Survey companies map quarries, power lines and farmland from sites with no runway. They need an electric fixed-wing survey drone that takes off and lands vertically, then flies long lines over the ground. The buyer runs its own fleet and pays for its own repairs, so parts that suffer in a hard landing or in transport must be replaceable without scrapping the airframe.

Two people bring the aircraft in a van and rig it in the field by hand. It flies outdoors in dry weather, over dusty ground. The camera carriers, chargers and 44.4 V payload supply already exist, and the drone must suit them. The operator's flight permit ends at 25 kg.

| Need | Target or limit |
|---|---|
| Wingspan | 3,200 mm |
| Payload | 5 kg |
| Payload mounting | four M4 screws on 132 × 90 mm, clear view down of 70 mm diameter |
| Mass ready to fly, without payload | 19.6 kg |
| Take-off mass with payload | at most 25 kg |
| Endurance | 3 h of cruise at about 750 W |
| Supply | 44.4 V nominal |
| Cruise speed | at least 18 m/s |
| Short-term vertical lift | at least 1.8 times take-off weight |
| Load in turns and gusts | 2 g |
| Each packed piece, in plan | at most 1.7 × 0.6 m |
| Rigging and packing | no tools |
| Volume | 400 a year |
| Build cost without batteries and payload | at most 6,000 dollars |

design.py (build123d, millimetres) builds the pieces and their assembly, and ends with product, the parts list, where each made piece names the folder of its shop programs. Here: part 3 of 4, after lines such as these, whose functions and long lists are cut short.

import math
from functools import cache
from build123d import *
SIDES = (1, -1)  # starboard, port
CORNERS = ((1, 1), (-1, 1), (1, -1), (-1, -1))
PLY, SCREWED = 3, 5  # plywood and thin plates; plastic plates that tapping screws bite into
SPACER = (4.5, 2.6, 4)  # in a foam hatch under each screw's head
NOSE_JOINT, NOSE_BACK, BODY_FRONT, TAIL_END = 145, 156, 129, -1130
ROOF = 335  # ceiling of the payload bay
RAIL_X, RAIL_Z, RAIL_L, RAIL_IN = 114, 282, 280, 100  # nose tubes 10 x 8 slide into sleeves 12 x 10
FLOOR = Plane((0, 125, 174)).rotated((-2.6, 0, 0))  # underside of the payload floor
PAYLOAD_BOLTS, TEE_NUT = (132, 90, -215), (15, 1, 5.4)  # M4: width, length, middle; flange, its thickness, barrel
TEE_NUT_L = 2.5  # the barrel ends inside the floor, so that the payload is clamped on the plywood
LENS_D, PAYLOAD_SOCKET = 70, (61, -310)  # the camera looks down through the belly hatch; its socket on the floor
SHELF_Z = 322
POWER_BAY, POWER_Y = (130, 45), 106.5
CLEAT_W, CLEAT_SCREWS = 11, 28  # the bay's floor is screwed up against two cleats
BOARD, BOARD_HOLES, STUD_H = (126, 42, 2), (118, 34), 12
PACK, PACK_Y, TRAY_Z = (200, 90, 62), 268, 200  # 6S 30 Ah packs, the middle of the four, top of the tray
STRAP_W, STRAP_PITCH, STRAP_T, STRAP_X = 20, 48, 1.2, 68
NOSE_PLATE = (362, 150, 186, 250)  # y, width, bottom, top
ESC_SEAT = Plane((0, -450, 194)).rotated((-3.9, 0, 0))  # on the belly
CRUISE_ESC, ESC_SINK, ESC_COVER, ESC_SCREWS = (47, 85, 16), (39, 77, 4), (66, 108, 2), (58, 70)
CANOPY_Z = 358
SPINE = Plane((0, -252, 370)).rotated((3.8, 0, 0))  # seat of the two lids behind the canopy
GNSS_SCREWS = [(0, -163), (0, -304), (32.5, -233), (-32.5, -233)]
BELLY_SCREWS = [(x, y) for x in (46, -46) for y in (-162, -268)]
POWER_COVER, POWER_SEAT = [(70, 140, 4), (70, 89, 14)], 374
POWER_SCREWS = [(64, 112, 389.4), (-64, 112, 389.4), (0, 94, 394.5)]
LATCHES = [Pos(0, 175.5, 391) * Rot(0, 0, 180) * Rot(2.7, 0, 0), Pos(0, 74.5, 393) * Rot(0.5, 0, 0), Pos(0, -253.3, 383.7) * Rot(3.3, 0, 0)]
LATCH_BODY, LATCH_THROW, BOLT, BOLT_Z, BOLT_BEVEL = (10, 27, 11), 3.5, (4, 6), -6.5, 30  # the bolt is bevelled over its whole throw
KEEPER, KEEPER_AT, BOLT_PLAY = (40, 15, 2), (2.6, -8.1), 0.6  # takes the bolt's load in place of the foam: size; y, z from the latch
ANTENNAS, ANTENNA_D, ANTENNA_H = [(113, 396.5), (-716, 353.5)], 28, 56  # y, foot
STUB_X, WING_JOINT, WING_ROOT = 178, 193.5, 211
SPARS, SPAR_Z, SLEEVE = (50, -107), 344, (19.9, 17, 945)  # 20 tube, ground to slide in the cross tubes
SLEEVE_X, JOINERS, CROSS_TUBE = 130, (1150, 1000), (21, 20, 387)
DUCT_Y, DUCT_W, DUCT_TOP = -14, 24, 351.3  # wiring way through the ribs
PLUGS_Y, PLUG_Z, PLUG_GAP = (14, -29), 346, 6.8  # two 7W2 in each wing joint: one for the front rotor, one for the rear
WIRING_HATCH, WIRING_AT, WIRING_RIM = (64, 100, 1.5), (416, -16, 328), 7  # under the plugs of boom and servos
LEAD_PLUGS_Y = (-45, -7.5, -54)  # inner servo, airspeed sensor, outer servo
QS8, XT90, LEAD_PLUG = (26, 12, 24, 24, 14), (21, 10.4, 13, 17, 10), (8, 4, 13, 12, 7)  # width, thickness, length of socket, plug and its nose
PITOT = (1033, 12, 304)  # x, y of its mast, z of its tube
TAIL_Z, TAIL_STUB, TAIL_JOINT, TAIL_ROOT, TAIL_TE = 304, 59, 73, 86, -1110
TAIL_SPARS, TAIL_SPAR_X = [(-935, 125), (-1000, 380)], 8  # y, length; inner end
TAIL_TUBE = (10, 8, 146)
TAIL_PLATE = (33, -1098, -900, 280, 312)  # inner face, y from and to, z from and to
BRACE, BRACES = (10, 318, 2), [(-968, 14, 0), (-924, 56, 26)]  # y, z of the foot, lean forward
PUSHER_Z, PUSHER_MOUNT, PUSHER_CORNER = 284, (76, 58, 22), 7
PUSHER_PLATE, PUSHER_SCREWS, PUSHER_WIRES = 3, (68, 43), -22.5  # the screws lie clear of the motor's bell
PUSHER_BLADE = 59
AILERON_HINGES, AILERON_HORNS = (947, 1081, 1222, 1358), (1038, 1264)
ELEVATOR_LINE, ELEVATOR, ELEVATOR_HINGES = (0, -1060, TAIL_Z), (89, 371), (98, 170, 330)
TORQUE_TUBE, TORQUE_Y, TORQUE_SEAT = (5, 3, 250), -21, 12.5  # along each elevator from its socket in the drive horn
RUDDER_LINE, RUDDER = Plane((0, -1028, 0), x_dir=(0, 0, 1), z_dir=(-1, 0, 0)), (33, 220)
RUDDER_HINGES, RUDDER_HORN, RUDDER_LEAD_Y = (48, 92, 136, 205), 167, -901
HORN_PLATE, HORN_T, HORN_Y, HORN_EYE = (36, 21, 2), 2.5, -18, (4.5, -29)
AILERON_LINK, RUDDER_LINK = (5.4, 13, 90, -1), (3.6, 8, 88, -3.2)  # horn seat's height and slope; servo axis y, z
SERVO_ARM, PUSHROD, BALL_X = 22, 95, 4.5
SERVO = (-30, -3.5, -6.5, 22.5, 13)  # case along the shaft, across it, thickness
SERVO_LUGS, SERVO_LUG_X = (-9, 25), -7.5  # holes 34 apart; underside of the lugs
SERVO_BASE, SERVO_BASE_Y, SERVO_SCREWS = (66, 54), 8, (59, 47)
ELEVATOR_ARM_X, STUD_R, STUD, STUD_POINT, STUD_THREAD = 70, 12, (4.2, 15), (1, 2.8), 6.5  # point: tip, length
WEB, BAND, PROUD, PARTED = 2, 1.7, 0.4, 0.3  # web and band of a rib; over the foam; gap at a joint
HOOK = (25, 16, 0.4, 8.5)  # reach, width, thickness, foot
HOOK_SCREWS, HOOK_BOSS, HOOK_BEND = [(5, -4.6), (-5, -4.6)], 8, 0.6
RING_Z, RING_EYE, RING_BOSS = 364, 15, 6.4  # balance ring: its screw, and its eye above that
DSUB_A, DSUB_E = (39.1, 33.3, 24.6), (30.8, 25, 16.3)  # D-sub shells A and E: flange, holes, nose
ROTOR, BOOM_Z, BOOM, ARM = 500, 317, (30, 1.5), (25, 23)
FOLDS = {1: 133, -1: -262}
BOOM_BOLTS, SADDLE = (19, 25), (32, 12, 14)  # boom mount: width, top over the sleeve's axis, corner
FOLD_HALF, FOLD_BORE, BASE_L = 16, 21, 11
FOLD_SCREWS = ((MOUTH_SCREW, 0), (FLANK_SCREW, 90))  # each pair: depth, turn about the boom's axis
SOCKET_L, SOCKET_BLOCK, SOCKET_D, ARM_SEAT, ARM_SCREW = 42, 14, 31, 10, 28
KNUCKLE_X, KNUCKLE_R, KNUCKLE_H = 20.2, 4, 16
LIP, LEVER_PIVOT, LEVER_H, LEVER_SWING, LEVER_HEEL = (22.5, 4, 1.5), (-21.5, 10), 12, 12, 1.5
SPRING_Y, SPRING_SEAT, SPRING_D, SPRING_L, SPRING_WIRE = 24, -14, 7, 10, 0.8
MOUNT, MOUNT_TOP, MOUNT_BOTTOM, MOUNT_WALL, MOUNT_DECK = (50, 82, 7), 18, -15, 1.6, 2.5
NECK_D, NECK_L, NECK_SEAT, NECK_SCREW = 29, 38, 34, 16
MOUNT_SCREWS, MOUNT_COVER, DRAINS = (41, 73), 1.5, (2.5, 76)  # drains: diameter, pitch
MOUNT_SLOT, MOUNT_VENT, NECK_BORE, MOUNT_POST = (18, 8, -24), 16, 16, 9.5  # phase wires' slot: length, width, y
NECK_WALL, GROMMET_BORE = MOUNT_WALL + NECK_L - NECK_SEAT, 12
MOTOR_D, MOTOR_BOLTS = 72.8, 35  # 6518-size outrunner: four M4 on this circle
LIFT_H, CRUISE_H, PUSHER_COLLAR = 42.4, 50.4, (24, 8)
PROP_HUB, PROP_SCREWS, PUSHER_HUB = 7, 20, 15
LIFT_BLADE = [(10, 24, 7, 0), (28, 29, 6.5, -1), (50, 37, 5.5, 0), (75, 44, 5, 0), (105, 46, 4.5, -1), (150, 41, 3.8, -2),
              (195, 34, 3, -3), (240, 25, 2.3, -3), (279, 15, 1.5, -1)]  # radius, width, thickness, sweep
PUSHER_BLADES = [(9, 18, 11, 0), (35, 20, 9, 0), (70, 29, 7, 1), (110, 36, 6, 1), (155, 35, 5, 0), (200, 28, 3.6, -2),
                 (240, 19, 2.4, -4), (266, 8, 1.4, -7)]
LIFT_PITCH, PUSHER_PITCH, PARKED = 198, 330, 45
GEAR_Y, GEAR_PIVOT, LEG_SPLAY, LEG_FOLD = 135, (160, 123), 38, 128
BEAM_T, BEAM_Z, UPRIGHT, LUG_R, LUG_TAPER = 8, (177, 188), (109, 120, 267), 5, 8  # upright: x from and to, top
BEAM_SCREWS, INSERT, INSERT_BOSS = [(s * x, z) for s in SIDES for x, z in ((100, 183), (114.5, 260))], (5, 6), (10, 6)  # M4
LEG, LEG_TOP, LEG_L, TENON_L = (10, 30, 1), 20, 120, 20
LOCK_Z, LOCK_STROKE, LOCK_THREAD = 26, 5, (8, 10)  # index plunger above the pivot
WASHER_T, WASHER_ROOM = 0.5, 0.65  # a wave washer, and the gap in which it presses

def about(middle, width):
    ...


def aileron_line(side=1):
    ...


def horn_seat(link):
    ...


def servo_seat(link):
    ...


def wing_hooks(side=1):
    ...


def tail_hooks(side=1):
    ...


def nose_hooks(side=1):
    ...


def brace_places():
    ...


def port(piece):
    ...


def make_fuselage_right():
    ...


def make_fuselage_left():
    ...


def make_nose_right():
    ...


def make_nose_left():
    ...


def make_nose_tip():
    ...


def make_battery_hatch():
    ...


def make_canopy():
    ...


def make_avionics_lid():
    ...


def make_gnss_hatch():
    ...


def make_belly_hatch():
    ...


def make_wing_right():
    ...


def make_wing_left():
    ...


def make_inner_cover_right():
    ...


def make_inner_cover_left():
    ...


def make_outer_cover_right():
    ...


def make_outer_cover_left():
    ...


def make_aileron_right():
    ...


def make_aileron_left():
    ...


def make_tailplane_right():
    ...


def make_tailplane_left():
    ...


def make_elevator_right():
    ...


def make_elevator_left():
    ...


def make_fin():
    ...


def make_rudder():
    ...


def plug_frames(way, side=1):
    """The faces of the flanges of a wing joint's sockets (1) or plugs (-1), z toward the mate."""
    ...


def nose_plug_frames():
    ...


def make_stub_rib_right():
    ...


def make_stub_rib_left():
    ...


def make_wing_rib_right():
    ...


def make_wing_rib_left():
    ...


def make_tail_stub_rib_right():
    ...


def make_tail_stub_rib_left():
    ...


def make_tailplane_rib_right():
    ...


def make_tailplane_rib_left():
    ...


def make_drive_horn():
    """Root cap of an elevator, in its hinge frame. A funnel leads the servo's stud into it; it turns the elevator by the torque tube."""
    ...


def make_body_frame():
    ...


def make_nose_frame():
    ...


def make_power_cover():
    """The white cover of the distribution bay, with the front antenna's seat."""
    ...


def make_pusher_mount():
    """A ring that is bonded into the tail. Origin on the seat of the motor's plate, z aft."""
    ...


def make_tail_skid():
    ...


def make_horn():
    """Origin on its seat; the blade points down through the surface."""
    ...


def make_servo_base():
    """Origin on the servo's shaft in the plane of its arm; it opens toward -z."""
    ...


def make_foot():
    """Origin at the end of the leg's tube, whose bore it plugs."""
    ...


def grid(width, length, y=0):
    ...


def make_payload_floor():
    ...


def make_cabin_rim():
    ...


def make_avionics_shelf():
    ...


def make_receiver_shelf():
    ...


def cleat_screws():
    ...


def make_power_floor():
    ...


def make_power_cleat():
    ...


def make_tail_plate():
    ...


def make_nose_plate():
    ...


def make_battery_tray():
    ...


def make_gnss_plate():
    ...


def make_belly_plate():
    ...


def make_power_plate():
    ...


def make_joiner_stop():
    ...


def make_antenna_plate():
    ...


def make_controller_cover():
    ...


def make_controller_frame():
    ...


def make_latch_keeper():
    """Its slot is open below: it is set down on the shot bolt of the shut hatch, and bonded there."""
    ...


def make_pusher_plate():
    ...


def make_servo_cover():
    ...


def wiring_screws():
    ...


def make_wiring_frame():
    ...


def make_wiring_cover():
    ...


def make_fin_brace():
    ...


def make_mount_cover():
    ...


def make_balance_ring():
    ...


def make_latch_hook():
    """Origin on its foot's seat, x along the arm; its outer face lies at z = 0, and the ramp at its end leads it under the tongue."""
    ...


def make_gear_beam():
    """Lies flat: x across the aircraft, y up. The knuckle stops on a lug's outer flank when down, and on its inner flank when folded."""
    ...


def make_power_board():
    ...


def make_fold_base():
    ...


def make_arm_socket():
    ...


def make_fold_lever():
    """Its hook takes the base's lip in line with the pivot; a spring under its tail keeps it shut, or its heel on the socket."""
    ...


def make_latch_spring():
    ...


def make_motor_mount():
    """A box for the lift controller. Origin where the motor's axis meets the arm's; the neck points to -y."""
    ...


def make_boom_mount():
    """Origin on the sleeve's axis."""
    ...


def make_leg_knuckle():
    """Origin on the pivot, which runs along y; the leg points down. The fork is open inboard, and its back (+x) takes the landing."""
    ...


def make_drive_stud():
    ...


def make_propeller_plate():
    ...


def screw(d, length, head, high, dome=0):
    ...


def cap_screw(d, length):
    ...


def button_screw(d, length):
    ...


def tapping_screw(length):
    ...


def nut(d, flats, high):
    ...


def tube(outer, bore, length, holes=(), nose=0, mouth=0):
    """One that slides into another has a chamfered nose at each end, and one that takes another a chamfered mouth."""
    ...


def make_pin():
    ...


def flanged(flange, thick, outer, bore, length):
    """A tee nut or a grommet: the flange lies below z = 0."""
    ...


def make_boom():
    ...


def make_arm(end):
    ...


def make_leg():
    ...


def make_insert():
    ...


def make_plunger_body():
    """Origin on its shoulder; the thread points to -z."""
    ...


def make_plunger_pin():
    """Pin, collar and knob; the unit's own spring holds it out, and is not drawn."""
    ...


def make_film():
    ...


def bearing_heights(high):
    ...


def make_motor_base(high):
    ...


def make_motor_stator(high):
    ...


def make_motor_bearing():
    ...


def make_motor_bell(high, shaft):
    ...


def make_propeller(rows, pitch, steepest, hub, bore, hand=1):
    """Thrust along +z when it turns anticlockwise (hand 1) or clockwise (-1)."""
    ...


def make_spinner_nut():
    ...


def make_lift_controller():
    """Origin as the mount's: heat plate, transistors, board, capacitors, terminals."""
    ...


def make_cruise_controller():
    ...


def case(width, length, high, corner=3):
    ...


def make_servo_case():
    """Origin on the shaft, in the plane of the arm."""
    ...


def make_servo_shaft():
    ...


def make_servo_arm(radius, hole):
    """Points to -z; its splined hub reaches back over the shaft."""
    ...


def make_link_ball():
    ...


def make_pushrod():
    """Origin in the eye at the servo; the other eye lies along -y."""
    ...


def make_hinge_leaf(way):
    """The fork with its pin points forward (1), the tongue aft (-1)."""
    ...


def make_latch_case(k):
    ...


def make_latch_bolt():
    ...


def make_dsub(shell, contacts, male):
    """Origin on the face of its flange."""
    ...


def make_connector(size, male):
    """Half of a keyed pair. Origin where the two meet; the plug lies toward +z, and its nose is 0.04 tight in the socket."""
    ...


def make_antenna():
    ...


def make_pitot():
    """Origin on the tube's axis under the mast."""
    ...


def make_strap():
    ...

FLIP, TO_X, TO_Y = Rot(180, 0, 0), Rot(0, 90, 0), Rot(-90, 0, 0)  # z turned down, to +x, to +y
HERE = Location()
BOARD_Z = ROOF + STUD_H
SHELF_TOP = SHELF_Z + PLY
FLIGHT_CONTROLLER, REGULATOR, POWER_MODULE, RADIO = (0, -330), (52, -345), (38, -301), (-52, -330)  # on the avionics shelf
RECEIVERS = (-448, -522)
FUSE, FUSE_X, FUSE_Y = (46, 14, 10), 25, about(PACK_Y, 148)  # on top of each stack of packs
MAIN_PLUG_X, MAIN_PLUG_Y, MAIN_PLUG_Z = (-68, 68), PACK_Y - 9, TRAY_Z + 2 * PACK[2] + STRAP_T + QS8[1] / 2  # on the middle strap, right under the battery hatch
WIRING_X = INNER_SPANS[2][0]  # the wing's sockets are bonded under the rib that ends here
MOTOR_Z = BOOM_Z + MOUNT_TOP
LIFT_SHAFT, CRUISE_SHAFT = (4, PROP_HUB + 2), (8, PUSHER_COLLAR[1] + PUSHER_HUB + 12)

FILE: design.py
PUSHER_FACE = CRUISE_H + PUSHER_COLLAR[1] + PUSHER_HUB
SEVEN_W_TWO = [(-8.2, 0, 3.6), (8.2, 0, 3.6), *((x, 1.4, 1) for x in (-2.8, 0, 2.8)), *((x, -1.4, 1) for x in (-1.4, 1.4))]
NINE_PIN = [*((2.77 * k, 1.4, 1) for k in range(-2, 3)), *((2.77 * (k + 0.5), -1.4, 1) for k in range(-2, 2))]


def facing(contacts):
    return [(x, -y, d) for x, y, d in contacts]


def at(place, *point):
    return [round(v, 3) for v in (place * Pos(*point)).position] if point else at(place, 0, 0, 0)


def way(place, *vector):
    return [round(v, 5) for v in (place * Pos(*vector)).position - place.position]


def across(side, x, y, z):
    """z points outboard, y up."""
    return Plane((side * x, y, z), x_dir=(0, side, 0), z_dir=(side, 0, 0)).location


def linkage(link):
    """Servo arm, pushrod and horn ball in a hinge frame, with the surface at neutral."""
    _, y, z = (horn_seat(link) * Pos(0, *HORN_EYE)).position
    dy, dz = y - link[2], z - link[3]
    span = math.hypot(dy, dz)
    angle = math.atan2(dz, dy) + math.acos((SERVO_ARM**2 + span**2 - PUSHROD**2) / (2 * SERVO_ARM * span))
    tip = link[2] + SERVO_ARM * math.cos(angle), link[3] + SERVO_ARM * math.sin(angle)
    slope = math.degrees(math.atan2(tip[1] - z, tip[0] - y))
    return servo_seat(link) * Rot(math.degrees(angle) + 90, 0, 0), Pos(BALL_X, *tip) * Rot(slope, 0, 0), Pos(BALL_X, y, z)


folds = [Plane((sx * ROTOR, FOLDS[sy], BOOM_Z), x_dir=(sx, 0, 0), z_dir=(0, 0, sx * sy)).location for sx, sy in CORNERS]
fold_screws = [f * Rot(0, turn + a, 0) * Pos(0, -BASE_L - depth, BOOM[0] / 2) for f in folds for depth, turn in FOLD_SCREWS for a in (0, 180)]
mounts = [Pos(sx * ROTOR, sy * ROTOR, BOOM_Z) * Rot(0, 0, 90 - 90 * sy) for sx, sy in CORNERS]
arms = [Plane((sx * ROTOR, FOLDS[sy] + sy * ARM_SEAT, BOOM_Z), x_dir=(-sy, 0, 0), z_dir=(0, sy, 0)).location for sx, sy in CORNERS]
motors = [m * Pos(0, 0, MOUNT_TOP) for m in mounts]
rotors = [Pos(sx * ROTOR, sy * ROTOR, MOTOR_Z) * Rot(0, 0, -PARKED * sx * sy) for sx, sy in CORNERS]
pusher = Plane((0, TAIL_END, PUSHER_Z), x_dir=(1, 0, 0), z_dir=(0, -1, 0)).location
saddles = [Pos(s * ROTOR, y, SPAR_Z) for s in SIDES for y in SPARS]
legs = [Pos(s * GEAR_PIVOT[0], GEAR_Y, GEAR_PIVOT[1]) * Rot(0, -s * LEG_SPLAY, 0) for s in SIDES]
knuckles = [f * Rot(0, 0, 90 - 90 * s) for f, s in zip(legs, SIDES)]
locks = [f * Pos(0, -LEG[1] / 2, LOCK_Z) * Rot(90, 0, 0) for f in legs]
beam_holes = [Pos(x, BODY_FRONT + WEB, z) * TO_Y for x, z in BEAM_SCREWS]
hooks = [f for frames in (wing_hooks, tail_hooks, nose_hooks) for s in SIDES for f in frames(s)]
sockets, plugs = ([f for s in SIDES for f in plug_frames(way, s)] for way in SIDES)
# Every XT90 and QS8 has its plus at the flat side and its minus at the chamfered one, so that any plug suits any socket of its kind
boom_plugs = [across(s, WIRING_X, y, PLUG_Z) * Rot(0, 0, 90 + 90 * s) for s in SIDES for y in PLUGS_Y]
lead_plugs = [across(s, WIRING_X, y, DUCT_TOP - LEAD_PLUG[1] / 2) for s in SIDES for y in LEAD_PLUGS_Y]
wiring_hatches = [Pos(s * WIRING_AT[0], *WIRING_AT[1:]) for s in SIDES]
main_plugs = [Pos(x, MAIN_PLUG_Y, MAIN_PLUG_Z) * Rot(90, 0, 0) * Rot(0, 0, 90 + 90 * s) for x, s in zip(MAIN_PLUG_X, SIDES)]
payload_socket = FLOOR.location * Pos(*PAYLOAD_SOCKET, PLY + XT90[1] / 2) * TO_Y * Rot(0, 0, 180)
nose_socket, nose_plug = nose_plug_frames()
rings = [across(s, WING_JOINT - 1.2, 0, RING_Z) for s in SIDES]
board_posts = [Pos(x, y, 0) for x, y in grid(*BOARD_HOLES, POWER_Y)]
# Five linkages: two on each aileron, one on the rudder
links = [(aileron_line(s) * Pos(s * x, 0, 0), AILERON_LINK) for s in SIDES for x in AILERON_HORNS]
links.append((RUDDER_LINE.location * Pos(RUDDER_HORN, 0, 0), RUDDER_LINK))
bays = [f * servo_seat(link) for f, link in links]
link_arms, pushrods, horn_balls = ([f * linkage(link)[k] for f, link in links] for k in range(3))
tail_servos = [Pos(s * ELEVATOR_ARM_X, *ELEVATOR_LINE[1:]) * Rot(0, 90 - 90 * s, 0) for s in SIDES]
tail_arms = [f * Rot(-90, 0, 0) for f in tail_servos]
hinges = [*(aileron_line(s) * Pos(s * x, 0, 0) for s in SIDES for x in AILERON_HINGES),
          *(Pos(s * x, *ELEVATOR_LINE[1:]) for s in SIDES for x in ELEVATOR_HINGES), *(RUDDER_LINE.location * Pos(x, 0, 0) for x in RUDDER_HINGES)]
hatch_holes = [*(SPINE.location * Pos(x, y, PLY) for x, y in GNSS_SCREWS), *(FLOOR.location * Pos(x, y, -PLY) * FLIP for x, y in BELLY_SCREWS)]
COVER_FACE = -SERVO[4] / 2 - 0.05 - 1.5

if __name__ == "__main__":
    short_screw, hatch_screw = tapping_screw(6.5), tapping_screw(9.5)
    sleeve, cross_tube, tail_tube = tube(*SLEEVE, nose=0.7, mouth=0.4), tube(*CROSS_TUBE, mouth=0.25), tube(*TAIL_TUBE, mouth=0.4)
    rail, rail_sleeve, spar_stop, torque_tube = tube(10, 8, RAIL_L, nose=0.5), tube(12, 10.05, RAIL_L, mouth=0.4), make_joiner_stop(), tube(*TORQUE_TUBE)
    tail_pin, tail_spar = (tube(TAIL_TUBE[1] - 0.05, 6, length, nose=0.5) for _, length in TAIL_SPARS)
    front_arm, rear_arm, boom, film, saddle = make_arm(1), make_arm(-1), make_boom(), make_film(), make_boom_mount()
    fold_base, arm_socket, lever, spring = make_fold_base(), make_arm_socket(), make_fold_lever(), make_latch_spring()
    mount, mount_cover, controller = make_motor_mount(), make_mount_cover(), make_lift_controller()

    base, stator, bell, bearing = make_motor_base(LIFT_H), make_motor_stator(LIFT_H), make_motor_bell(LIFT_H, LIFT_SHAFT), make_motor_bearing()
    anticlockwise, clockwise = (make_propeller(LIFT_BLADE, LIFT_PITCH, 21, PROP_HUB, 4, hand) for hand in (1, -1))
    servo, shaft, arm, tail_arm = make_servo_case(), make_servo_shaft(), make_servo_arm(SERVO_ARM, 2), make_servo_arm(STUD_R, 2.2)
    servo_base, servo_cover, horn, pushrod, ball = make_servo_base(), make_servo_cover(), make_horn(), make_pushrod(), make_link_ball()
    fork, leaf, hook, drive_horn, stud = make_hinge_leaf(1), make_hinge_leaf(-1), make_latch_hook(), make_drive_horn(), make_drive_stud()
    knuckle, leg, foot, brace, tail_plate = make_leg_knuckle(), make_leg(), make_foot(), make_fin_brace(), make_tail_plate()
    socket, plug = make_dsub(DSUB_A, SEVEN_W_TWO, False), make_dsub(DSUB_A, facing(SEVEN_W_TWO), True)
    pack, strap, antenna, pitot, latch, bolt = case(*PACK, 4), make_strap(), make_antenna(), make_pitot(), make_latch_case(0), make_latch_bolt()
    main_socket, main_plug, boom_socket, boom_plug, lead_socket, lead_plug = (make_connector(size, male) for size in (QS8, XT90, LEAD_PLUG) for male in (False, True))
    eye, propeller_plate, wiring_frame, wiring_cover = make_balance_ring(), make_propeller_plate(), make_wiring_frame(), make_wiring_cover()
    plunger, plunger_pin, insert = make_plunger_body(), make_plunger_pin(), make_insert()
    receiver, airspeed = case(50, 50, 14, 20), case(13, 20, 8, 1)
    m2x8, m2x12, boom_screw, m3x14, m4x8, m5x40 = (cap_screw(*size) for size in ((2, 8), (2, 12), (3, 8), (3, 14), (4, 8), (5, 40)))
    cover_screw, m3x4, m3x5, m3x8, m4x14 = (button_screw(*size) for size in ((2.5, 6), (3, 4), (3, 5), (3, 8), (4, 14)))
    arm_screw, plate_screw, pin, wave_washer = screw(2, 5, 4, 1.6, 0.7), screw(2.9, 9.5, 5.5, 2.4, 0.9), make_pin(), tube(10, 5.3, WASHER_T)
    tee_nut, grommet = flanged(*TEE_NUT, 4, TEE_NUT_L), flanged(20, 1.5, NECK_BORE + 0.3, GROMMET_BORE, NECK_WALL)
    keeper, cleat, spacer, fuse = make_latch_keeper(), make_power_cleat(), tube(*SPACER), case(*FUSE, 2)
    m2_nut, m5_nut, antenna_nut, post = nut(2, 4, 2.2), nut(5, 8, 6.2), nut(6, 10, 3), nut(3, 5.5, STUD_H)

    assembly = Compound(children=[
        HERE * make_fuselage_right(),  # Fuselage right-1
        HERE * make_fuselage_left(),  # Fuselage left-1
        FLOOR.location * make_payload_floor(),  # Payload floor-1
        FLOOR.offset(-PLY).location * make_belly_plate(),  # Belly plate-1
        HERE * make_belly_hatch(),  # Belly hatch-1
        *[FLOOR.location * Pos(x, y, 0) * tee_nut for x, y in grid(*PAYLOAD_BOLTS)],  # Payload nut
        payload_socket * boom_socket,  # Payload socket-1
        Pos(0, 0, CANOPY_Z - PLY) * make_cabin_rim(),  # Cabin rim-1
        HERE * make_canopy(),  # Canopy-1
        HERE * make_avionics_lid(),  # Avionics lid-1
        SPINE.offset(PLY - SCREWED).location * make_gnss_plate(),  # GNSS plate-1
        HERE * make_gnss_hatch(),  # GNSS hatch-1
        *[f * spacer for f in hatch_holes],  # Hatch spacer
        *[f * Pos(0, 0, SPACER[2]) * hatch_screw for f in hatch_holes],  # Hatch screw
        *[f * Pos(0, *KEEPER_AT) * Rot(90, 0, 0) * keeper for f in LATCHES],  # Latch keeper
        *[f * latch for f in LATCHES[:2]],  # Hatch latch
        LATCHES[2] * make_latch_case(2),  # Lid latch-1
        *[f * bolt for f in LATCHES[:2]],  # Hatch latch bolt
        LATCHES[2] * bolt,  # Lid latch bolt-1
        Pos(0, 0, SHELF_Z) * make_avionics_shelf(),  # Avionics shelf-1
        Pos(*FLIGHT_CONTROLLER, SHELF_TOP) * case(44, 84, 16),  # Flight controller-1
        Pos(*REGULATOR, SHELF_TOP) * case(33, 55, 13),  # Regulator-1
        Pos(*POWER_MODULE, SHELF_TOP) * case(20, 26, 11),  # Power module-1
        Pos(*RADIO, SHELF_TOP) * case(28, 53, 11),  # Telemetry radio-1
        Pos(0, 0, SHELF_Z) * make_receiver_shelf(),  # Receiver shelf-1
        *[Pos(0, y, SHELF_TOP) * receiver for y in RECEIVERS],  # GNSS receiver
        *[Pos(s * (POWER_BAY[0] + CLEAT_W) / 2, POWER_Y, ROOF) * cleat for s in SIDES],  # Power cleat
        Pos(0, POWER_Y, ROOF - PLY) * make_power_floor(),  # Power floor-1
        *[Pos(x, POWER_Y + y, ROOF - PLY) * FLIP * tapping_screw(8) for x, y in cleat_screws()],  # Power floor screw
        *[p * Pos(0, 0, ROOF) * post for p in board_posts],  # Board stud
        Pos(0, POWER_Y, BOARD_Z) * make_power_board(),  # Power board-1
        *[p * f * m3x8 for f in (Pos(0, 0, ROOF - PLY) * FLIP, Pos(0, 0, BOARD_Z + BOARD[2])) for p in board_posts],  # Board screw
        Pos(0, 0, POWER_SEAT) * make_power_plate(),  # Power plate-1
        HERE * make_power_cover(),  # Power cover-1
        *[Pos(p) * tapping_screw(16) for p in POWER_SCREWS[:2]],  # Power cover screw
        Pos(POWER_SCREWS[2]) * tapping_screw(22),  # Long cover screw-1
        Pos(0, ANTENNAS[1][0], ANTENNAS[1][1] - PLY) * make_antenna_plate(),  # Antenna plate-1
        *[Pos(0, y, z) * antenna for y, z in ANTENNAS],  # RTK antenna
        *[Pos(0, y, z - PLY) * FLIP * antenna_nut for y, z in ANTENNAS],  # Antenna nut
        ESC_SEAT.offset(ESC_COVER[2]).location * make_controller_frame(),  # Controller frame-1
        ESC_SEAT.location * make_controller_cover(),  # Controller cover-1
        *[ESC_SEAT.location * Pos(x, y, 0) * FLIP * short_screw for x, y in grid(*ESC_SCREWS)],  # Controller cover screw
        ESC_SEAT.offset(ESC_COVER[2]).location * make_cruise_controller(),  # Cruise controller-1
        *[Pos(-CROSS_TUBE[2] / 2, y, SPAR_Z) * TO_X * cross_tube for y in SPARS],  # Cross tube
        *[Pos(-TAIL_TUBE[2] / 2, y, TAIL_Z) * TO_X * tail_tube for y, _ in TAIL_SPARS],  # Tail tube
        *[Plane.YZ.offset(x).location * tail_plate for x in (TAIL_PLATE[0], -TAIL_PLATE[0] - PLY)],  # Tail plate
        *[Pos(s * RAIL_X, NOSE_JOINT - RAIL_L, RAIL_Z) * TO_Y * rail_sleeve for s in SIDES],  # Nose sleeve
        HERE * make_body_frame(),  # Body frame-1
        nose_socket * make_dsub(DSUB_E, NINE_PIN, False),  # Nose socket-1
        HERE * make_stub_rib_right(),  # Stub rib right-1
        HERE * make_stub_rib_left(),  # Stub rib left-1
        *[f * socket for f in sockets],  # Wing socket
        *[f * eye for f in rings],  # Balance ring
        *[f * Pos(0, 0, 1) * plate_screw for f in rings],  # Ring screw
        HERE * make_tail_stub_rib_right(),  # Tail stub rib right-1
        HERE * make_tail_stub_rib_left(),  # Tail stub rib left-1
        # Landing gear and fin
        Plane.XZ.offset(-GEAR_Y - BEAM_T / 2).location * make_gear_beam(),  # Gear beam-1
        *[f * insert for f in beam_holes],  # Beam insert
        *[f * Pos(0, 0, BEAM_T) * m4x14 for f in beam_holes],  # Beam screw, thread lock
        *[f * knuckle for f in knuckles],  # Leg knuckle
        *[f * Pos(0, 0, -LEG_TOP) * leg for f in knuckles],  # Leg
        *[f * Pos(LEG[0] / 2, 0, -LEG_TOP - TENON_L / 2) * TO_X * m3x8 for f in knuckles],  # Leg screw, thread lock
        *[f * plunger for f in locks],  # Leg lock
        *[f * plunger_pin for f in locks],  # Leg lock pin
        *[f * Pos(0, 0, -LEG_TOP - LEG_L) * foot for f in legs],  # Foot
        *[f * Pos(0, LEG[1] / 2, 0) * TO_Y * m5x40 for f in legs],  # Leg bolt
        *[f * Pos(0, -LEG[1] / 2, 0) * Rot(90, 0, 0) * m5_nut for f in legs],  # Leg nut
        *[f * Pos(0, y, 0) * TO_Y * wave_washer for f in legs for y in (BEAM_T / 2 + 0.02, -BEAM_T / 2 - WASHER_T - 0.02)],  # Wave washer
        HERE * make_fin(),  # Fin-1
        *[f * Plane.YZ.offset(-BRACE[2] / 2).location * brace for f in brace_places()],  # Fin brace
        HERE * make_tail_skid(),  # Tail skid-1
        HERE * make_rudder(),  # Rudder-1
        # Cruise drive
        pusher * Pos(0, 0, -PUSHER_PLATE) * make_pusher_mount(),  # Pusher mount-1
        pusher * Pos(0, 0, -PUSHER_PLATE) * make_pusher_plate(),  # Pusher plate-1
        *[pusher * Pos(x, y, 0) * plate_screw for x, y in grid(*PUSHER_SCREWS)],  # Pusher plate screw
        pusher * make_motor_base(CRUISE_H),  # Cruise motor base-1
        pusher * make_motor_stator(CRUISE_H),  # Cruise motor stator-1
        *[pusher * Pos(0, 0, z) * bearing for z in bearing_heights(CRUISE_H)],  # Cruise motor bearing
        pusher * make_motor_bell(CRUISE_H, CRUISE_SHAFT),  # Cruise motor bell-1
        *[pusher * Rot(0, 0, 45 + 90 * k) * Pos(MOTOR_BOLTS / 2, 0, -PUSHER_PLATE) * FLIP * m4x8 for k in range(4)],  # Cruise motor screw, thread lock
        pusher * Pos(0, 0, PUSHER_FACE) * Rot(0, 0, -PUSHER_BLADE) * FLIP * make_propeller(PUSHER_BLADES, PUSHER_PITCH, 42, PUSHER_HUB, 8),  # Pusher propeller-1
        pusher * Pos(0, 0, PUSHER_FACE) * make_spinner_nut(),  # Spinner nut-1
        # Nose
        HERE * make_nose_right(),  # Nose right-1
        HERE * make_nose_left(),  # Nose left-1
        HERE * make_nose_tip(),  # Nose tip-1
        HERE * make_battery_hatch(),  # Battery hatch-1
        HERE * make_nose_frame(),  # Nose frame-1
        nose_plug * make_dsub(DSUB_E, facing(NINE_PIN), True),  # Nose plug-1
        *[Pos(s * RAIL_X, NOSE_JOINT - RAIL_IN, RAIL_Z) * TO_Y * rail for s in SIDES],  # Nose tube
        Pos(0, 0, TRAY_Z - PLY) * make_battery_tray(),  # Battery tray-1
        Plane.XZ.offset(-NOSE_PLATE[0] - PLY).location * make_nose_plate(),  # Nose plate-1
        Pos(0, NOSE_PLATE[0] + PLY, 228) * TO_Y * case(14, 34, 9, 1),  # Control receiver-1
        *[Pos(0, y, TRAY_Z + k * PACK[2]) * pack for k in (0, 1) for y in about(PACK_Y, PACK[1] + 1)],  # Battery
        *[Pos(0, PACK_Y + k * STRAP_PITCH, 0) * strap for k in (-1, 0, 1)],  # Battery strap
        *[Pos(FUSE_X, y, TRAY_Z + 2 * PACK[2]) * fuse for y in FUSE_Y],  # Battery fuse
        *[f * main_socket for f in main_plugs],  # Battery socket
        *[f * main_plug for f in main_plugs],  # Battery plug
        # Wings
        HERE * make_wing_right(),  # Wing right-1
        HERE * make_wing_left(),  # Wing left-1
        HERE * make_inner_cover_right(),  # Inner wing cover right-1
        HERE * make_inner_cover_left(),  # Inner wing cover left-1
        HERE * make_outer_cover_right(),  # Outer wing cover right-1
        HERE * make_outer_cover_left(),  # Outer wing cover left-1
        HERE * make_aileron_right(),  # Aileron right-1
        HERE * make_aileron_left(),  # Aileron left-1
        HERE * make_wing_rib_right(),  # Wing rib right-1
        HERE * make_wing_rib_left(),  # Wing rib left-1
        HERE * film,  # Root film right-1
        HERE * port(film),  # Root film left-1
        *[f * wiring_frame for f in wiring_hatches],  # Wiring frame
        *[f * Pos(0, 0, -WIRING_HATCH[2]) * wiring_cover for f in wiring_hatches],  # Wiring cover
        *[f * Pos(x, y, -WIRING_HATCH[2]) * FLIP * short_screw for f in wiring_hatches for x, y in wiring_screws()],  # Wiring cover screw
        *[f * boom_socket for f in boom_plugs],  # Boom socket
        *[f * boom_plug for f in boom_plugs],  # Boom plug
        *[f * lead_socket for f in lead_plugs],  # Lead socket
        *[f * lead_plug for f in lead_plugs],  # Lead plug
        *[across(s, SLEEVE_X, y, SPAR_Z) * sleeve for s in SIDES for y in SPARS],  # Wing sleeve
        *[across(s, length / 2 + 0.5, y, SPAR_Z) * spar_stop for s in SIDES for y, length in zip(SPARS, JOINERS)],  # Joiner stop
        Pos(-JOINERS[0] / 2, SPARS[0], SPAR_Z) * TO_X * tube(SLEEVE[1] - 0.06, 14, JOINERS[0], nose=0.8),  # Main joiner-1
        Pos(-JOINERS[1] / 2, SPARS[1], SPAR_Z) * TO_X * tube(SLEEVE[1] - 0.06, 15, JOINERS[1], nose=0.6),  # Rear joiner-1
        *[f * plug for f in plugs],  # Wing plug
        *[f * Pos(x, 0, 0) * short_screw for f, shell in zip([*sockets, *plugs, nose_socket, nose_plug], [DSUB_A] * 8 + [DSUB_E] * 2) for x in about(0, shell[1])],  # Plug screw
        *[f * hook for f in hooks],  # Latch hook
        *[f * Pos(HOOK[2], y, z) * TO_X * short_screw for f in hooks for y, z in HOOK_SCREWS],  # Hook screw
        *[Pos(s * PITOT[0], *PITOT[1:]) * pitot for s in SIDES],  # Pitot tube
        *[f * Pos(11, 12, SERVO[4] / 2 + 0.05) * FLIP * airspeed for f in bays[0:4:2]],  # Airspeed sensor
        # Tailplanes
        HERE * make_tailplane_right(),  # Tailplane right-1
        HERE * make_tailplane_left(),  # Tailplane left-1
        HERE * make_elevator_right(),  # Elevator right-1
        HERE * make_elevator_left(),  # Elevator left-1
        HERE * make_tailplane_rib_right(),  # Tailplane rib right-1
        HERE * make_tailplane_rib_left(),  # Tailplane rib left-1
        *[across(s, TAIL_SPAR_X, TAIL_SPARS[0][0], TAIL_Z) * tail_pin for s in SIDES],  # Tailplane pin
        *[across(s, TAIL_SPAR_X, TAIL_SPARS[1][0], TAIL_Z) * tail_spar for s in SIDES],  # Tailplane spar
        *[f * Pos(ELEVATOR[0] - ELEVATOR_ARM_X, 0, 0) * drive_horn for f in tail_servos],  # Drive horn
        *[across(s, ELEVATOR[0] - TORQUE_SEAT, ELEVATOR_LINE[1] + TORQUE_Y, TAIL_Z) * torque_tube for s in SIDES],  # Torque tube
        # Servos and linkages
        *[f * fork for f in hinges],  # Hinge fork
        *[f * leaf for f in hinges],  # Hinge leaf
        *[f * servo for f in bays + tail_servos],  # Servo
        *[f * shaft for f in bays + tail_servos],  # Servo shaft
        *[f * Pos(HORN_T / 2, 0, 0) * TO_X * arm_screw for f in bays + tail_servos],  # Servo arm screw, thread lock
        *[f * arm for f in link_arms],  # Servo arm
        *[f * servo_base for f in bays],  # Servo base
        *[f * Pos(0, 0, COVER_FACE) * servo_cover for f in bays],  # Servo cover
        *[f * Pos(x, y, COVER_FACE) * FLIP * short_screw for f in bays for x, y in grid(*SERVO_SCREWS, SERVO_BASE_Y)],  # Servo cover screw
        *[f * horn_seat(link) * horn for f, link in links],  # Horn
        *[f * pushrod for f in pushrods],  # Pushrod
        *[f * ball for f in pushrods + horn_balls],  # Link ball
        *[f * Pos(2.25, 0, 0) * TO_X * m2x8 for f in pushrods],  # Arm ball screw, thread lock
        *[f * Pos(2.25, 0, 0) * TO_X * m2x12 for f in horn_balls],  # Horn ball screw
        *[f * Pos(-BALL_X - HORN_T / 2, 0, 0) * Rot(0, -90, 0) * m2_nut for f in horn_balls],  # Horn nut
        *[f * tail_arm for f in tail_arms],  # Elevator arm
        *[f * Pos(HORN_T / 2, -STUD_R, 0) * TO_X * stud for f in tail_servos],  # Drive stud
        *[f * Pos(-HORN_T / 2, -STUD_R, 0) * Rot(0, -90, 0) * m2x8 for f in tail_servos],  # Stud screw, thread lock
        *[f * Pos(SERVO_LUG_X + 2, y, 0) * TO_X * short_screw for f in tail_servos for y in SERVO_LUGS],  # Servo lug screw
        # Booms, arms and lift drives
        *[Pos(s * ROTOR, 0, BOOM_Z) * boom for s in SIDES],  # Boom
        *[f * saddle for f in saddles],  # Boom mount
        *[f * Pos(x, y, BOOM_Z + BOOM[0] / 2 - BOOM[1] - SPAR_Z) * FLIP * boom_screw for f in saddles for x, y in grid(*BOOM_BOLTS)],  # Boom bolt, thread lock
        *[f * fold_base for f in folds],  # Fold base
        *[f * m3x5 for f in fold_screws],  # Fold base screw, thread lock
        *[f * arm_socket for f in folds],  # Arm socket
        *[f * Rot(0, a, 0) * Pos(0, ARM_SCREW, SOCKET_D / 2) * m3x4 for f in folds for a in (0, 180)],  # Arm screw, thread lock
        *[f * Pos(KNUCKLE_X, 0, -15) * pin for f in folds],  # Fold pin
        *[f * lever for f in folds],  # Fold lever
        *[f * Pos(*LEVER_PIVOT, -15) * pin for f in folds],  # Lever pin
        *[f * Pos(SPRING_SEAT - SPRING_L, SPRING_Y, 0) * TO_X * spring for f in folds],  # Lever spring
        *[f * front_arm for f in arms[:2]],  # Front arm
        *[f * rear_arm for f in arms[2:]],  # Rear arm
        *[f * mount for f in mounts],  # Motor mount
        *[f * Pos(0, -MOUNT[1] / 2 + MOUNT_WALL - NECK_WALL, 0) * TO_Y * grommet for f in mounts],  # Neck grommet
        *[f * Pos(0, -MOUNT[1] / 2 - NECK_L + NECK_SCREW, -NECK_D / 2) * FLIP * m3x4 for f in mounts],  # Neck screw, thread lock
        *[f * Pos(0, 0, MOUNT_BOTTOM - MOUNT_COVER) * mount_cover for f in mounts],  # Mount cover
        *[f * Pos(x, y, MOUNT_BOTTOM - MOUNT_COVER) * FLIP * cover_screw for f in mounts for x, y in grid(*MOUNT_SCREWS)],  # Mount cover screw, thread lock
        *[f * controller for f in mounts],  # Lift controller
        *[f * base for f in motors],  # Lift motor base
        *[f * stator for f in motors],  # Lift motor stator
        *[f * Pos(0, 0, z) * bearing for f in motors for z in bearing_heights(LIFT_H)],  # Lift motor bearing
        *[f * bell for f in rotors],  # Lift motor bell
        *[f * Rot(0, 0, 45 + 90 * k) * Pos(MOTOR_BOLTS / 2, 0, -MOUNT_DECK) * FLIP * m4x8 for f in motors for k in range(4)],  # Lift motor screw, thread lock
        *[rotors[k] * Pos(0, 0, LIFT_H) * anticlockwise for k in (0, 3)],  # Lift propeller CCW
        *[rotors[k] * Pos(0, 0, LIFT_H) * clockwise for k in (1, 2)],  # Lift propeller CW
        *[f * Pos(0, 0, LIFT_H + PROP_HUB) * propeller_plate for f in rotors],  # Propeller plate
        *[f * Pos(x, 0, LIFT_H + PROP_HUB + 2) * m3x14 for f in rotors for x in about(0, PROP_SCREWS)],  # Propeller screw, thread lock
    ])

    # ------------------------------------------------------------ the product

    HANDS, ENDS = ("right", "left"), ("front right", "front left", "rear right", "rear left")
    LINKS = ("right aileron inner", "right aileron outer", "left aileron inner", "left aileron outer", "rudder")
    SURFACES = ("right aileron", "right aileron", "left aileron", "left aileron", "rudder")
    LOCKED = ", thread lock"
    X, Y, Z = [1, 0, 0], [0, 1, 0], [0, 0, 1]
    PORT, AFT, BELOW = [-1, 0, 0], [0, -1, 0], [0, 0, -1]

    def one(name, k=0):
        return f"{name}-{k + 1}"

    def some(name, count, k=0):
        """The k-th lot of so many copies."""
        return [one(name, k * count + j) for j in range(count)]

    def made(names, material, finish, **more):
        return {n: {"folder": n.lower().replace(" ", "_"), "material": material, "finish": finish, **more} for n in names.split(", ")}

    def paired(names):
        return ", ".join(f"{n} {hand}" for n in names.split(", ") for hand in HANDS)

    def unit(name, material, finish, grams, *threads, **more):
        return {"bought": name, "material": material, "finish": finish, "grams": grams, **({"threads": list(threads)} if threads else {}), **more}

    def thread(d, pitch, start, end, male=False):
        return {"male": male, "d": d, "pitch": pitch, "from": list(start), "to": list(end)}

    def carbon(size, grams):
        return unit(f"carbon fibre tube {size}", "carbon fibre", "#232323 plastic", grams)

    def motor(kind, name, high, grams, *threads):
        feet = [thread(4, 0.7, (x, y, 0), (x, y, 6.5)) for x, y in grid(*[MOTOR_BOLTS / math.sqrt(2)] * 2)]
        return {f"{kind} motor base": unit(name, "aluminium", BLACK, grams[0], *feet), f"{kind} motor stator": unit(name, "copper", "copper", grams[1]),
                f"{kind} motor bearing": unit(name, "steel", "chrome", 4), f"{kind} motor bell": unit(name, "steel", BLACK, grams[2], *threads)}

    WHITE, BLACK = "#f4f4f4 plastic", "#262626 plastic"
    SERVO_NAME = "digital metal gear servo 38.4 x 13 x 31.1 with potentiometer, 6 V 0.8 N m"
    ROD_NAME, HINGE_NAME, LOCK_NAME = "M2 pushrod with two ball ends, 95 long", "nylon pin hinge 4 x 36", "sprung index plunger M8, pin 5, stroke 5"
    pieces = {
        **made(paired("Fuselage, Nose, Wing, Inner wing cover, Outer wing cover, Aileron, Tailplane, Elevator"), "foam", WHITE),
        **made("Nose tip, Battery hatch, Canopy, Avionics lid, GNSS hatch, Belly hatch, Fin, Rudder", "foam", WHITE),
        **made(paired("Stub rib, Wing rib, Tail stub rib, Tailplane rib") + ", Drive horn, Horn, Servo base", "PC", BLACK),
        **made("Body frame, Nose frame, Pusher mount, Tail skid", "PA6-GF30", BLACK),
        **made("Power cover", "PC", WHITE),
        **made("Foot", "rubber EPDM", "black rubber"),
        **made("Payload floor, Cabin rim, Avionics shelf, Receiver shelf, Power floor, Tail plate, Nose plate, Joiner stop", "plywood", "plywood"),
        **made("Battery tray, GNSS plate, Belly plate, Power plate, Power cleat, Controller frame, Controller cover, Wiring frame", "ASA", BLACK),
        **made("Antenna plate, Servo cover, Wiring cover, Latch keeper", "ASA", WHITE),
        **made("Fin brace", "phenolic laminate", "#b9b58a plastic"),
        **made("Fold base, Arm socket, Motor mount, Mount cover, Boom mount, Pusher plate, Propeller plate", "aluminium 6061-T6", "black anodised"),
        **made("Fold lever, Gear beam, Leg knuckle", "aluminium 7075-T6", "black anodised"),
        **made("Latch hook", "stainless steel 420", "stainless steel", flexible=True),  # hardened to spring temper after forming
        **made("Balance ring, Lever spring", "stainless steel 304", "stainless steel"),
        **made("Drive stud", "stainless steel 303", "stainless steel"),
        **made("Power board", "FR4", "green plastic"),
        **motor("Lift", "brushless outrunner motor 6518 KV200, 44.4 V 1200 W, 87 A peak, sensorless", LIFT_H, (52, 218, 145),
                *(thread(3, 0.5, (x, 0, LIFT_H), (x, 0, LIFT_H - 7)) for x in about(0, PROP_SCREWS))),
        **motor("Cruise", "brushless outrunner motor 6526 KV180, 44.4 V 800 W, 85 A peak, sensorless, left-hand M8 shaft", CRUISE_H, (58, 310, 187),
                thread(8, 1.25, (0, 0, PUSHER_FACE - 1), (0, 0, CRUISE_H + CRUISE_SHAFT[1]), True)),
        "Lift propeller CCW": unit("carbon propeller 22 x 7.8 inch CCW", "carbon fibre", "#303030 plastic", 55),
        "Lift propeller CW": unit("carbon propeller 22 x 7.8 inch CW", "carbon fibre", "#303030 plastic", 55),
        "Pusher propeller": unit("pusher propeller 21 x 13 inch", "PA6-GF30", "#8c8c8c plastic", 110),
        # The pusher turns clockwise as seen from behind, so its drag tightens a left-hand nut; the listed threads have no hand
        "Spinner nut": unit("spinner nut M8, left-hand thread", "aluminium", BLACK, 9, thread(8, 1.25, (0, 0, 0), (0, 0, 14))),
        "Lift controller": unit("brushless motor controller (ESC) 12S 100 A, 76 x 45 with clipped corners", "FR4", "#1c2430 plastic", 117),
        "Cruise controller": unit("brushless motor controller (ESC) 12S 160 A with heat sink, 85 x 47 x 20", "aluminium", BLACK, 253),
        "Servo": unit(SERVO_NAME, "aluminium", "#8a1c1c plastic", 23),
        "Servo shaft": unit(SERVO_NAME, "steel", "brass", 2, thread(2, 0.4, (-0.25, 0, 0), (-5.5, 0, 0))),
        "Servo arm": unit("metal servo arm 25T, 22 long", "aluminium", "aluminium", 1, thread(2, 0.4, (HORN_T / 2, 0, -SERVO_ARM), (-HORN_T / 2, 0, -SERVO_ARM))),
        "Elevator arm": unit("metal servo arm 25T, 12 long", "aluminium", "aluminium", 1),
        "Pushrod": unit(ROD_NAME, "steel", BLACK, 3), "Link ball": unit(ROD_NAME, "brass", "brass", 0.4),
        "Hinge fork": unit(HINGE_NAME, "PA6", BLACK, 0.3), "Hinge leaf": unit(HINGE_NAME, "PA6", BLACK, 0.3),
        "Hatch latch": unit("spring hatch latch 42 x 32", "PA6", BLACK, 4), "Hatch latch bolt": unit("spring hatch latch 42 x 32", "PA6", BLACK, 1),
        "Lid latch": unit("spring hatch latch 28 x 16", "PA6", WHITE, 3), "Lid latch bolt": unit("spring hatch latch 28 x 16", "PA6", BLACK, 1),
        "Battery": unit("semi-solid lithium battery pack 6S 22.2 V 30 Ah with thermistor and balancing protection", "lithium cells", "#3a4250 plastic", 2560),
        "Battery fuse": unit("in-line MIDI fuse 150 A 58 V in an insulating sleeve", "PA6", "#b02020 plastic", 14),
        "Battery strap": unit("hook and loop strap 20 wide", "fabric", "black fabric", 8, flexible=True),
        "Battery socket": unit("QS8-S anti-spark socket, 150 A, 300 A peak", "PA6", BLACK, 16), "Battery plug": unit("QS8 plug, 150 A, 300 A peak", "PA6", BLACK, 14),
        "Wing socket": unit("D-sub 7W2 socket, 40 A contacts", "steel", "zinc steel", 10), "Wing plug": unit("D-sub 7W2 plug, 40 A contacts", "steel", "zinc steel", 10),
        **{name: unit("XT90 socket with two signal pins, 90 A", "PA6", "yellow plastic", 7) for name in ("Boom socket", "Payload socket")},
        "Boom plug": unit("XT90 plug with two signal pins, 90 A", "PA6", "yellow plastic", 8),
        "Lead socket": unit("keyed in-line signal socket, 4 ways", "PA6", BLACK, 0.5), "Lead plug": unit("keyed in-line signal plug, 4 ways", "PA6", BLACK, 0.5),
        "Leg lock": unit(LOCK_NAME, "stainless steel", "stainless steel", 7, thread(8, 1.25, (0, 0, 0), (0, 0, -LOCK_THREAD[1]), True)),
        "Leg lock pin": unit(LOCK_NAME, "stainless steel", BLACK, 6),
        "Beam insert": {"bought": "INSERT M4x6", "finish": "brass"},
        "Nose socket": unit("D-sub 9-pin socket", "steel", "zinc steel", 5), "Nose plug": unit("D-sub 9-pin plug", "steel", "zinc steel", 5),
        "Flight controller": unit("autopilot with IMU and barometer, 5.3 V 2.5 W, and a separate servo rail", "ABS", "#30343a plastic", 45),
        "Regulator": unit("voltage regulator (BEC) 14S to 6 V 10 A", "aluminium", "#2850a0 plastic", 57),
        "Power module": unit("autopilot power module 14S to 5.3 V 3 A", "aluminium", "#30343a plastic", 12),
        "Telemetry radio": unit("telemetry radio module 5 V 1 W", "ABS", "#30343a plastic", 15),
        "Control receiver": unit("radio control receiver 5 V 0.3 W", "ABS", "#30343a plastic", 6),
        "GNSS receiver": unit("RTK GNSS receiver with compass 5 V 0.5 W", "ABS", "#30343a plastic", 22),
        "RTK antenna": unit("helical GNSS antenna with bulkhead stud", "ABS", BLACK, 18, thread(6, 0.75, (0, 0, 0), (0, 0, -9), True)),
        "Airspeed sensor": unit("digital differential pressure airspeed sensor, 5 V, CAN", "ABS", "#30343a plastic", 3),
        "Pitot tube": unit("pitot-static tube with mast and foot", "PA6", "#9a9a9a plastic", 3),
        "Board stud": unit("nylon hexagon stud M3 x 12", "PA6", BLACK, 0.3, thread(3, 0.5, (0, 0, 0), (0, 0, STUD_H))),

        "Hatch spacer": unit("nylon spacer 4.5 x 2.6 x 4", "PA6", WHITE, 0.05),
        "Payload nut": unit("tee nut M4 with short barrel, for 3 mm plywood", "steel", "zinc steel", 2, thread(4, 0.7, (0, 0, -TEE_NUT[1]), (0, 0, TEE_NUT_L))),
        "Neck grommet": unit("cable bush for a 16 hole, bore 12", "rubber EPDM", "black rubber", 1),
        **{name: unit("hardened stainless dowel pin ISO 8734-C1 4 m6 x 30", "stainless steel 420", "stainless steel", 3) for name in ("Fold pin", "Lever pin")},
        **{f"Root film {hand}": unit("self-adhesive reinforcing film, 270 wide", "PET", WHITE, 25, flexible=True) for hand in HANDS},
        "Wing sleeve": carbon("19.9 x 17 x 945, ground", 125), "Main joiner": carbon("17 x 14 x 1150", 125), "Rear joiner": carbon("17 x 15 x 1000", 75),
        "Cross tube": carbon("21 x 20 x 387", 19), "Tail tube": carbon("10 x 8 x 146", 6), "Nose sleeve": carbon("12 x 10 x 280", 14),
        "Nose tube": carbon("10 x 8 x 280", 12), "Tailplane pin": carbon("8 x 6 x 125", 4), "Tailplane spar": carbon("8 x 6 x 380", 12),
        "Boom": carbon("30 x 30 x 1.5 square, 373 long, drilled", 93), "Front arm": carbon("25 x 23 x 312, drilled", 35),
        "Rear arm": carbon("25 x 23 x 183, drilled", 21), "Leg": carbon("30 x 10 x 1 flat, 120 long, drilled", 14), "Torque tube": carbon("5 x 3 x 250", 5),
        **{name: {"bought": size, "finish": "blackened steel"} for size, names in {
            "TAPPING 2.2x6.5": ["Plug screw", "Hook screw", "Servo cover screw", "Servo lug screw", "Controller cover screw", "Wiring cover screw"],
            "TAPPING 2.2x8": ["Power floor screw"], "TAPPING 2.2x9.5": ["Hatch screw"], "TAPPING 2.2x16": ["Power cover screw"],
            "TAPPING 2.2x22": ["Long cover screw"], "TAPPING 2.9x9.5": ["Pusher plate screw", "Ring screw"], "ISO7045 M2x5": ["Servo arm screw" + LOCKED],
            "ISO4762 M2x8": ["Arm ball screw" + LOCKED, "Stud screw" + LOCKED], "ISO4762 M2x12": ["Horn ball screw"], "ISO10511 M2": ["Horn nut"],
            "ISO7380 M2.5x6": ["Mount cover screw" + LOCKED], "ISO7380 M3x4": ["Arm screw" + LOCKED, "Neck screw" + LOCKED],
            "ISO7380 M3x5": ["Fold base screw" + LOCKED], "ISO7380 M3x8": ["Board screw", "Leg screw" + LOCKED], "ISO7380 M4x14": ["Beam screw" + LOCKED],
            "ISO4762 M3x14": ["Propeller screw" + LOCKED], "ISO4762 M3x8": ["Boom bolt" + LOCKED],
            "ISO4762 M4x8": ["Lift motor screw" + LOCKED, "Cruise motor screw" + LOCKED], "ISO4762 M5x40": ["Leg bolt"], "ISO7040 M5": ["Leg nut"],
            "DIN137 M5": ["Wave washer"], "ISO4035 M6x0.75": ["Antenna nut"]}.items() for name in names},
    }

    bodies, joints, joins, loops, stops, springs, drives, cables = {"frame": ["Fuselage right-1"]}, [], [], [], [], [], [], []

    def glue(piece, *others):
        joins.extend([piece, other, "glue"] for other in others)

    def joint(name, on, copies, place, axis, kind="hinge", **more):
        bodies[name] = copies
        joints.append({"name": name, "type": kind, "on": on, "moves": name, "at": at(place), "axis": way(place, *axis), **more})

    def put(copies, direction=None, travel=30, **more):
        step = {"put": [copies] if isinstance(copies, str) else copies, **more}
        return {**step, "from": direction, "travel": travel} if direction else step

    def group(name, steps, direction=None, travel=30, **more):
        return [{"group": name, "steps": steps}, put("@" + name, direction, travel, **more)]

    def motor_parts(kind, k):
        return [one(f"{kind} motor base", k), one(f"{kind} motor stator", k), *some(f"{kind} motor bearing", 2, k), one(f"{kind} motor bell", k)]

    def hinge_set(numbers, fixed, moving, direction):
        for k in numbers:
            glue(one("Hinge fork", k), fixed)
            glue(one("Hinge leaf", k), moving)
        return [put([one("Hinge fork", k), one("Hinge leaf", k)], direction, 20) for k in numbers]

    def dsub(name, k, frame):
        return [put(name, way(frame, *Z)), put(some("Plug screw", 2, k), way(frame, *Z), 15)]

    def hook_set(numbers, catch):
        joins.extend([one("Latch hook", k), catch, "snap"] for k in numbers)  # a finger presses each hook free
        return [step for k in numbers for step in (put(one("Latch hook", k), way(hooks[k], *X)), put(some("Hook screw", 2, k), way(hooks[k], *X)))]

    def servo_with_arm(k, arm_name, frame):
        joins.append([arm_name, one("Servo shaft", k), "press"])  # a 25-tooth spline, held by the arm's screw
        return [put([one("Servo", k), one("Servo shaft", k)], way(frame, *X), 45)], [put(arm_name, way(frame, *X), 15), put(one("Servo arm screw" + LOCKED, k), way(frame, *X), 15)]

    def servo_bay(k, foam):
        """A servo in its base under its cover, bonded into the foam."""
        out = way(bays[k], *BELOW)
        glue(one("Servo base", k), foam)
        case_steps, arm_steps = servo_with_arm(k, one("Servo arm", k), bays[k])
        sensor = [put(one("Airspeed sensor", k // 2), out)] if k in (0, 2) else []
        if sensor:
            glue(one("Airspeed sensor", k // 2), one("Servo base", k))
        return group(f"{LINKS[k]} bay", [put(one("Servo base", k)), *sensor, *group(f"{LINKS[k]} servo with arm", case_steps + arm_steps, out),
                                         put(one("Servo cover", k), out), put(some("Servo cover screw", 4, k), out, 15)], out, 40)

    def pushrod_steps(k):
        side = way(bays[k], *X)
        return [put([one("Pushrod", k), one("Link ball", k), one("Link ball", k + 5)], side, 20),
                put([one("Arm ball screw" + LOCKED, k), one("Horn ball screw", k)], side, 20), put(one("Horn nut", k), way(bays[k], *PORT), 15)]

    # Control surfaces: each servo's arm pushes its surface through a rod, or turns an elevator by its stud
    def horn_set(k):
        return [one("Horn", k), one("Link ball", k + 5), one("Horn ball screw", k), one("Horn nut", k)]

    for i, (s, hand) in enumerate(zip(SIDES, HANDS)):
        joint(f"{hand} aileron", "frame", [f"Aileron {hand}-1", *some("Hinge leaf", 4, i), *horn_set(2 * i), *horn_set(2 * i + 1)], hinges[4 * i], X, range=[-22, 28])
        joint(f"{hand} elevator", "frame", [f"Elevator {hand}-1", one("Drive horn", i), one("Torque tube", i), *(one("Hinge leaf", 8 + 3 * i + j) for j in range(3))], hinges[8 + 3 * i], X, range=[-28, 20])
        joint(f"{hand} elevator servo", "frame", [one("Servo shaft", 5 + i), one("Servo arm screw" + LOCKED, 5 + i), one("Elevator arm", i), one("Drive stud", i), one("Stud screw" + LOCKED, i)],
              tail_servos[i], [s, 0, 0])
        loops.append({"between": [f"{hand} elevator servo", f"{hand} elevator"], "at": at(tail_servos[i], 12, -STUD_R, 0), "axis": X})
        drives.append({"joint": f"{hand} elevator", "by": [one("Servo", 5 + i), one("Servo shaft", 5 + i)], "rated": 0.4, "peak": 0.8, "speed": 400})
    joint("rudder", "frame", ["Rudder-1", *(one("Hinge leaf", 14 + j) for j in range(4)), *horn_set(4)], hinges[14], X, range=[-30, 30])
    for k, name in enumerate(LINKS):
        joint(f"{name} servo", "frame", [one(n, k) for n in ("Servo shaft", "Servo arm", "Servo arm screw" + LOCKED, "Link ball", "Arm ball screw" + LOCKED)], bays[k], X)
        joint(f"{name} rod", f"{name} servo", [one("Pushrod", k)], pushrods[k], X)  # its ends are balls that turn in one plane
        loops.append({"between": [f"{name} rod", SURFACES[k]], "at": at(horn_balls[k]), "axis": way(bays[k], *X)})
    for k, count in ((0, 2), (2, 2), (4, 1)):  # an aileron has two servos in parallel; the inner one is named for both
        drives.append({"joint": SURFACES[k], "by": [one("Servo", k), one("Servo shaft", k)], "rated": 0.4 * count, "peak": 0.8 * count, "speed": 400})

    # Lift drives on arms that fold for transport only; the rotors run with the arms latched straight
    def arm_name(k):
        return one("Front arm", k) if k < 2 else one("Rear arm", k - 2)

    def propeller(k):
        return one("Lift propeller CCW", k // 3) if k in (0, 3) else one("Lift propeller CW", k - 1)

    for k, end in enumerate(ENDS):
        *fixed, turning = motor_parts("Lift", k)
        joint(f"{end} fold", "frame", [one("Arm socket", k), one("Lever pin", k), arm_name(k), *some("Arm screw" + LOCKED, 2, k), one("Motor mount", k),
                                       one("Neck screw" + LOCKED, k), one("Neck grommet", k), one("Mount cover", k), *some("Mount cover screw" + LOCKED, 4, k), one("Lift controller", k),
                                       *fixed, *some("Lift motor screw" + LOCKED, 4, k), one("Lever spring", k)],
              folds[k] * Pos(KNUCKLE_X, 0, 0), BELOW, range=[0, 90], after={f"{end} latch": LEVER_SWING}, holds_by=[one("Fold lever", k), one("Fold base", k)])
        joint(f"{end} latch", f"{end} fold", [one("Fold lever", k)], folds[k] * Pos(*LEVER_PIVOT), BELOW, range=[0, LEVER_SWING])
        joint(f"{end} rotor", f"{end} fold", [turning, propeller(k), one("Propeller plate", k), *some("Propeller screw" + LOCKED, 2, k)], rotors[k], Z if k in (0, 3) else BELOW)
        stops += [{"joint": f"{end} fold", "at": angle, "between": [one("Arm socket", k), one("Fold base", k)]} for angle in (0, 90)]
        stops.append({"joint": f"{end} latch", "at": 0, "between": [one("Fold lever", k), one("Arm socket", k)]})
        springs.append({"copy": one("Lever spring", k), "from": [f"{end} fold", at(folds[k], SPRING_SEAT, SPRING_Y, 0)],
                        "to": [f"{end} latch", at(folds[k], SPRING_SEAT - SPRING_L, SPRING_Y, 0)]})
        drives.append({"joint": f"{end} rotor", "by": [fixed[1], turning], "rated": 1.9, "peak": 4.2, "speed": 6 * 7100})  # 14.7 kgf at 7,100 rpm
    joint("pusher", "frame", ["Cruise motor bell-1", "Pusher propeller-1", "Spinner nut-1"], pusher, BELOW)
    drives.append({"joint": "pusher", "by": ["Cruise motor stator-1", "Cruise motor bell-1"], "rated": 1.5, "peak": 4.5, "speed": 6 * 6500})  # 11.9 kgf at 6,500 rpm

    # The legs fold inward while the airframe is held up by hand, with its batteries out. A plunger locks each down, and its washers keep it folded
    for i, (s, hand) in enumerate(zip(SIDES, HANDS)):
        joint(f"{hand} leg", "frame", [one(n, i) for n in ("Leg knuckle", "Leg", "Leg screw" + LOCKED, "Foot", "Leg bolt", "Leg nut", "Leg lock")] + some("Wave washer", 2, i),
              legs[i], [0, s, 0], range=[0, LEG_FOLD], lifted=True, after={f"{hand} leg lock": LOCK_STROKE}, holds_by=[one("Leg lock pin", i), "Gear beam-1"])
        joint(f"{hand} leg lock", f"{hand} leg", [one("Leg lock pin", i)], locks[i], Z, "slide", range=[0, LOCK_STROKE], holds_by=[one("Leg lock pin", i), one("Leg lock", i)])
        stops += [{"joint": f"{hand} leg", "at": angle, "between": [one("Leg knuckle", i), "Gear beam-1"]} for angle in (0, LEG_FOLD)]
    HATCHES = [("Battery hatch-1", "Hatch latch-1", "Hatch latch bolt-1"), ("Canopy-1", "Hatch latch-2", "Hatch latch bolt-2"),
               ("Avionics lid-1", "Lid latch-1", "Lid latch bolt-1")]
    for frame, (lid, housing, slider) in zip(LATCHES, HATCHES):  # the latch's own spring holds its bolt out, and is not drawn
        joint(lid[:-2].lower() + " latch", "frame", [slider], frame * Pos(0, -5, BOLT_Z), Y, "slide", range=[-LATCH_THROW, 0], holds_by=[slider, housing])
        glue(housing, lid)

    # Order of assembly
    def arm_steps(k):
        out, up, inboard = way(folds[k], *Y), way(folds[k], *Z), way(folds[k], *PORT)
        glue(arm_name(k), one("Arm socket", k), one("Motor mount", k))
        glue(one("Lift controller", k), one("Mount cover", k))  # by heat-conducting tape
        glue(one("Fold base", k), one("Boom", k % 2))
        joins.extend([[one("Lever pin", k), one("Arm socket", k), "press"], [one("Fold pin", k), one("Fold base", k), "press"],
                      [one("Neck grommet", k), one("Motor mount", k), "press"]])
        pod = [put(one("Motor mount", k)), put(one("Neck grommet", k), way(mounts[k], *AFT), 45), put(motor_parts("Lift", k), Z, 20), put(some("Lift motor screw" + LOCKED, 4, k), BELOW, 45),
               *group(f"{ENDS[k]} controller", [put(one("Mount cover", k)), put(one("Lift controller", k), Z)], BELOW), put(some("Mount cover screw" + LOCKED, 4, k), BELOW, 15)]
        folding = [put(one("Arm socket", k)), put(arm_name(k), out, 40), put(one("Arm screw" + LOCKED, 2 * k), up, 15), put(one("Arm screw" + LOCKED, 2 * k + 1), way(folds[k], *BELOW), 15),
                   *group(f"{ENDS[k]} pod", pod, out, 40), put(one("Neck screw" + LOCKED, k), BELOW, 15)]
        return [put(one("Fold base", k), out), *(put(one("Fold base screw" + LOCKED, j), way(fold_screws[j], *Z), 15) for j in range(4 * k, 4 * k + 4)),
                *group(f"{ENDS[k]} arm", folding, out), put(one("Fold pin", k), up, 40),
                put(one("Lever spring", k), inboard, 15), put(one("Fold lever", k), inboard, 15), put(one("Lever pin", k), up, 40)]
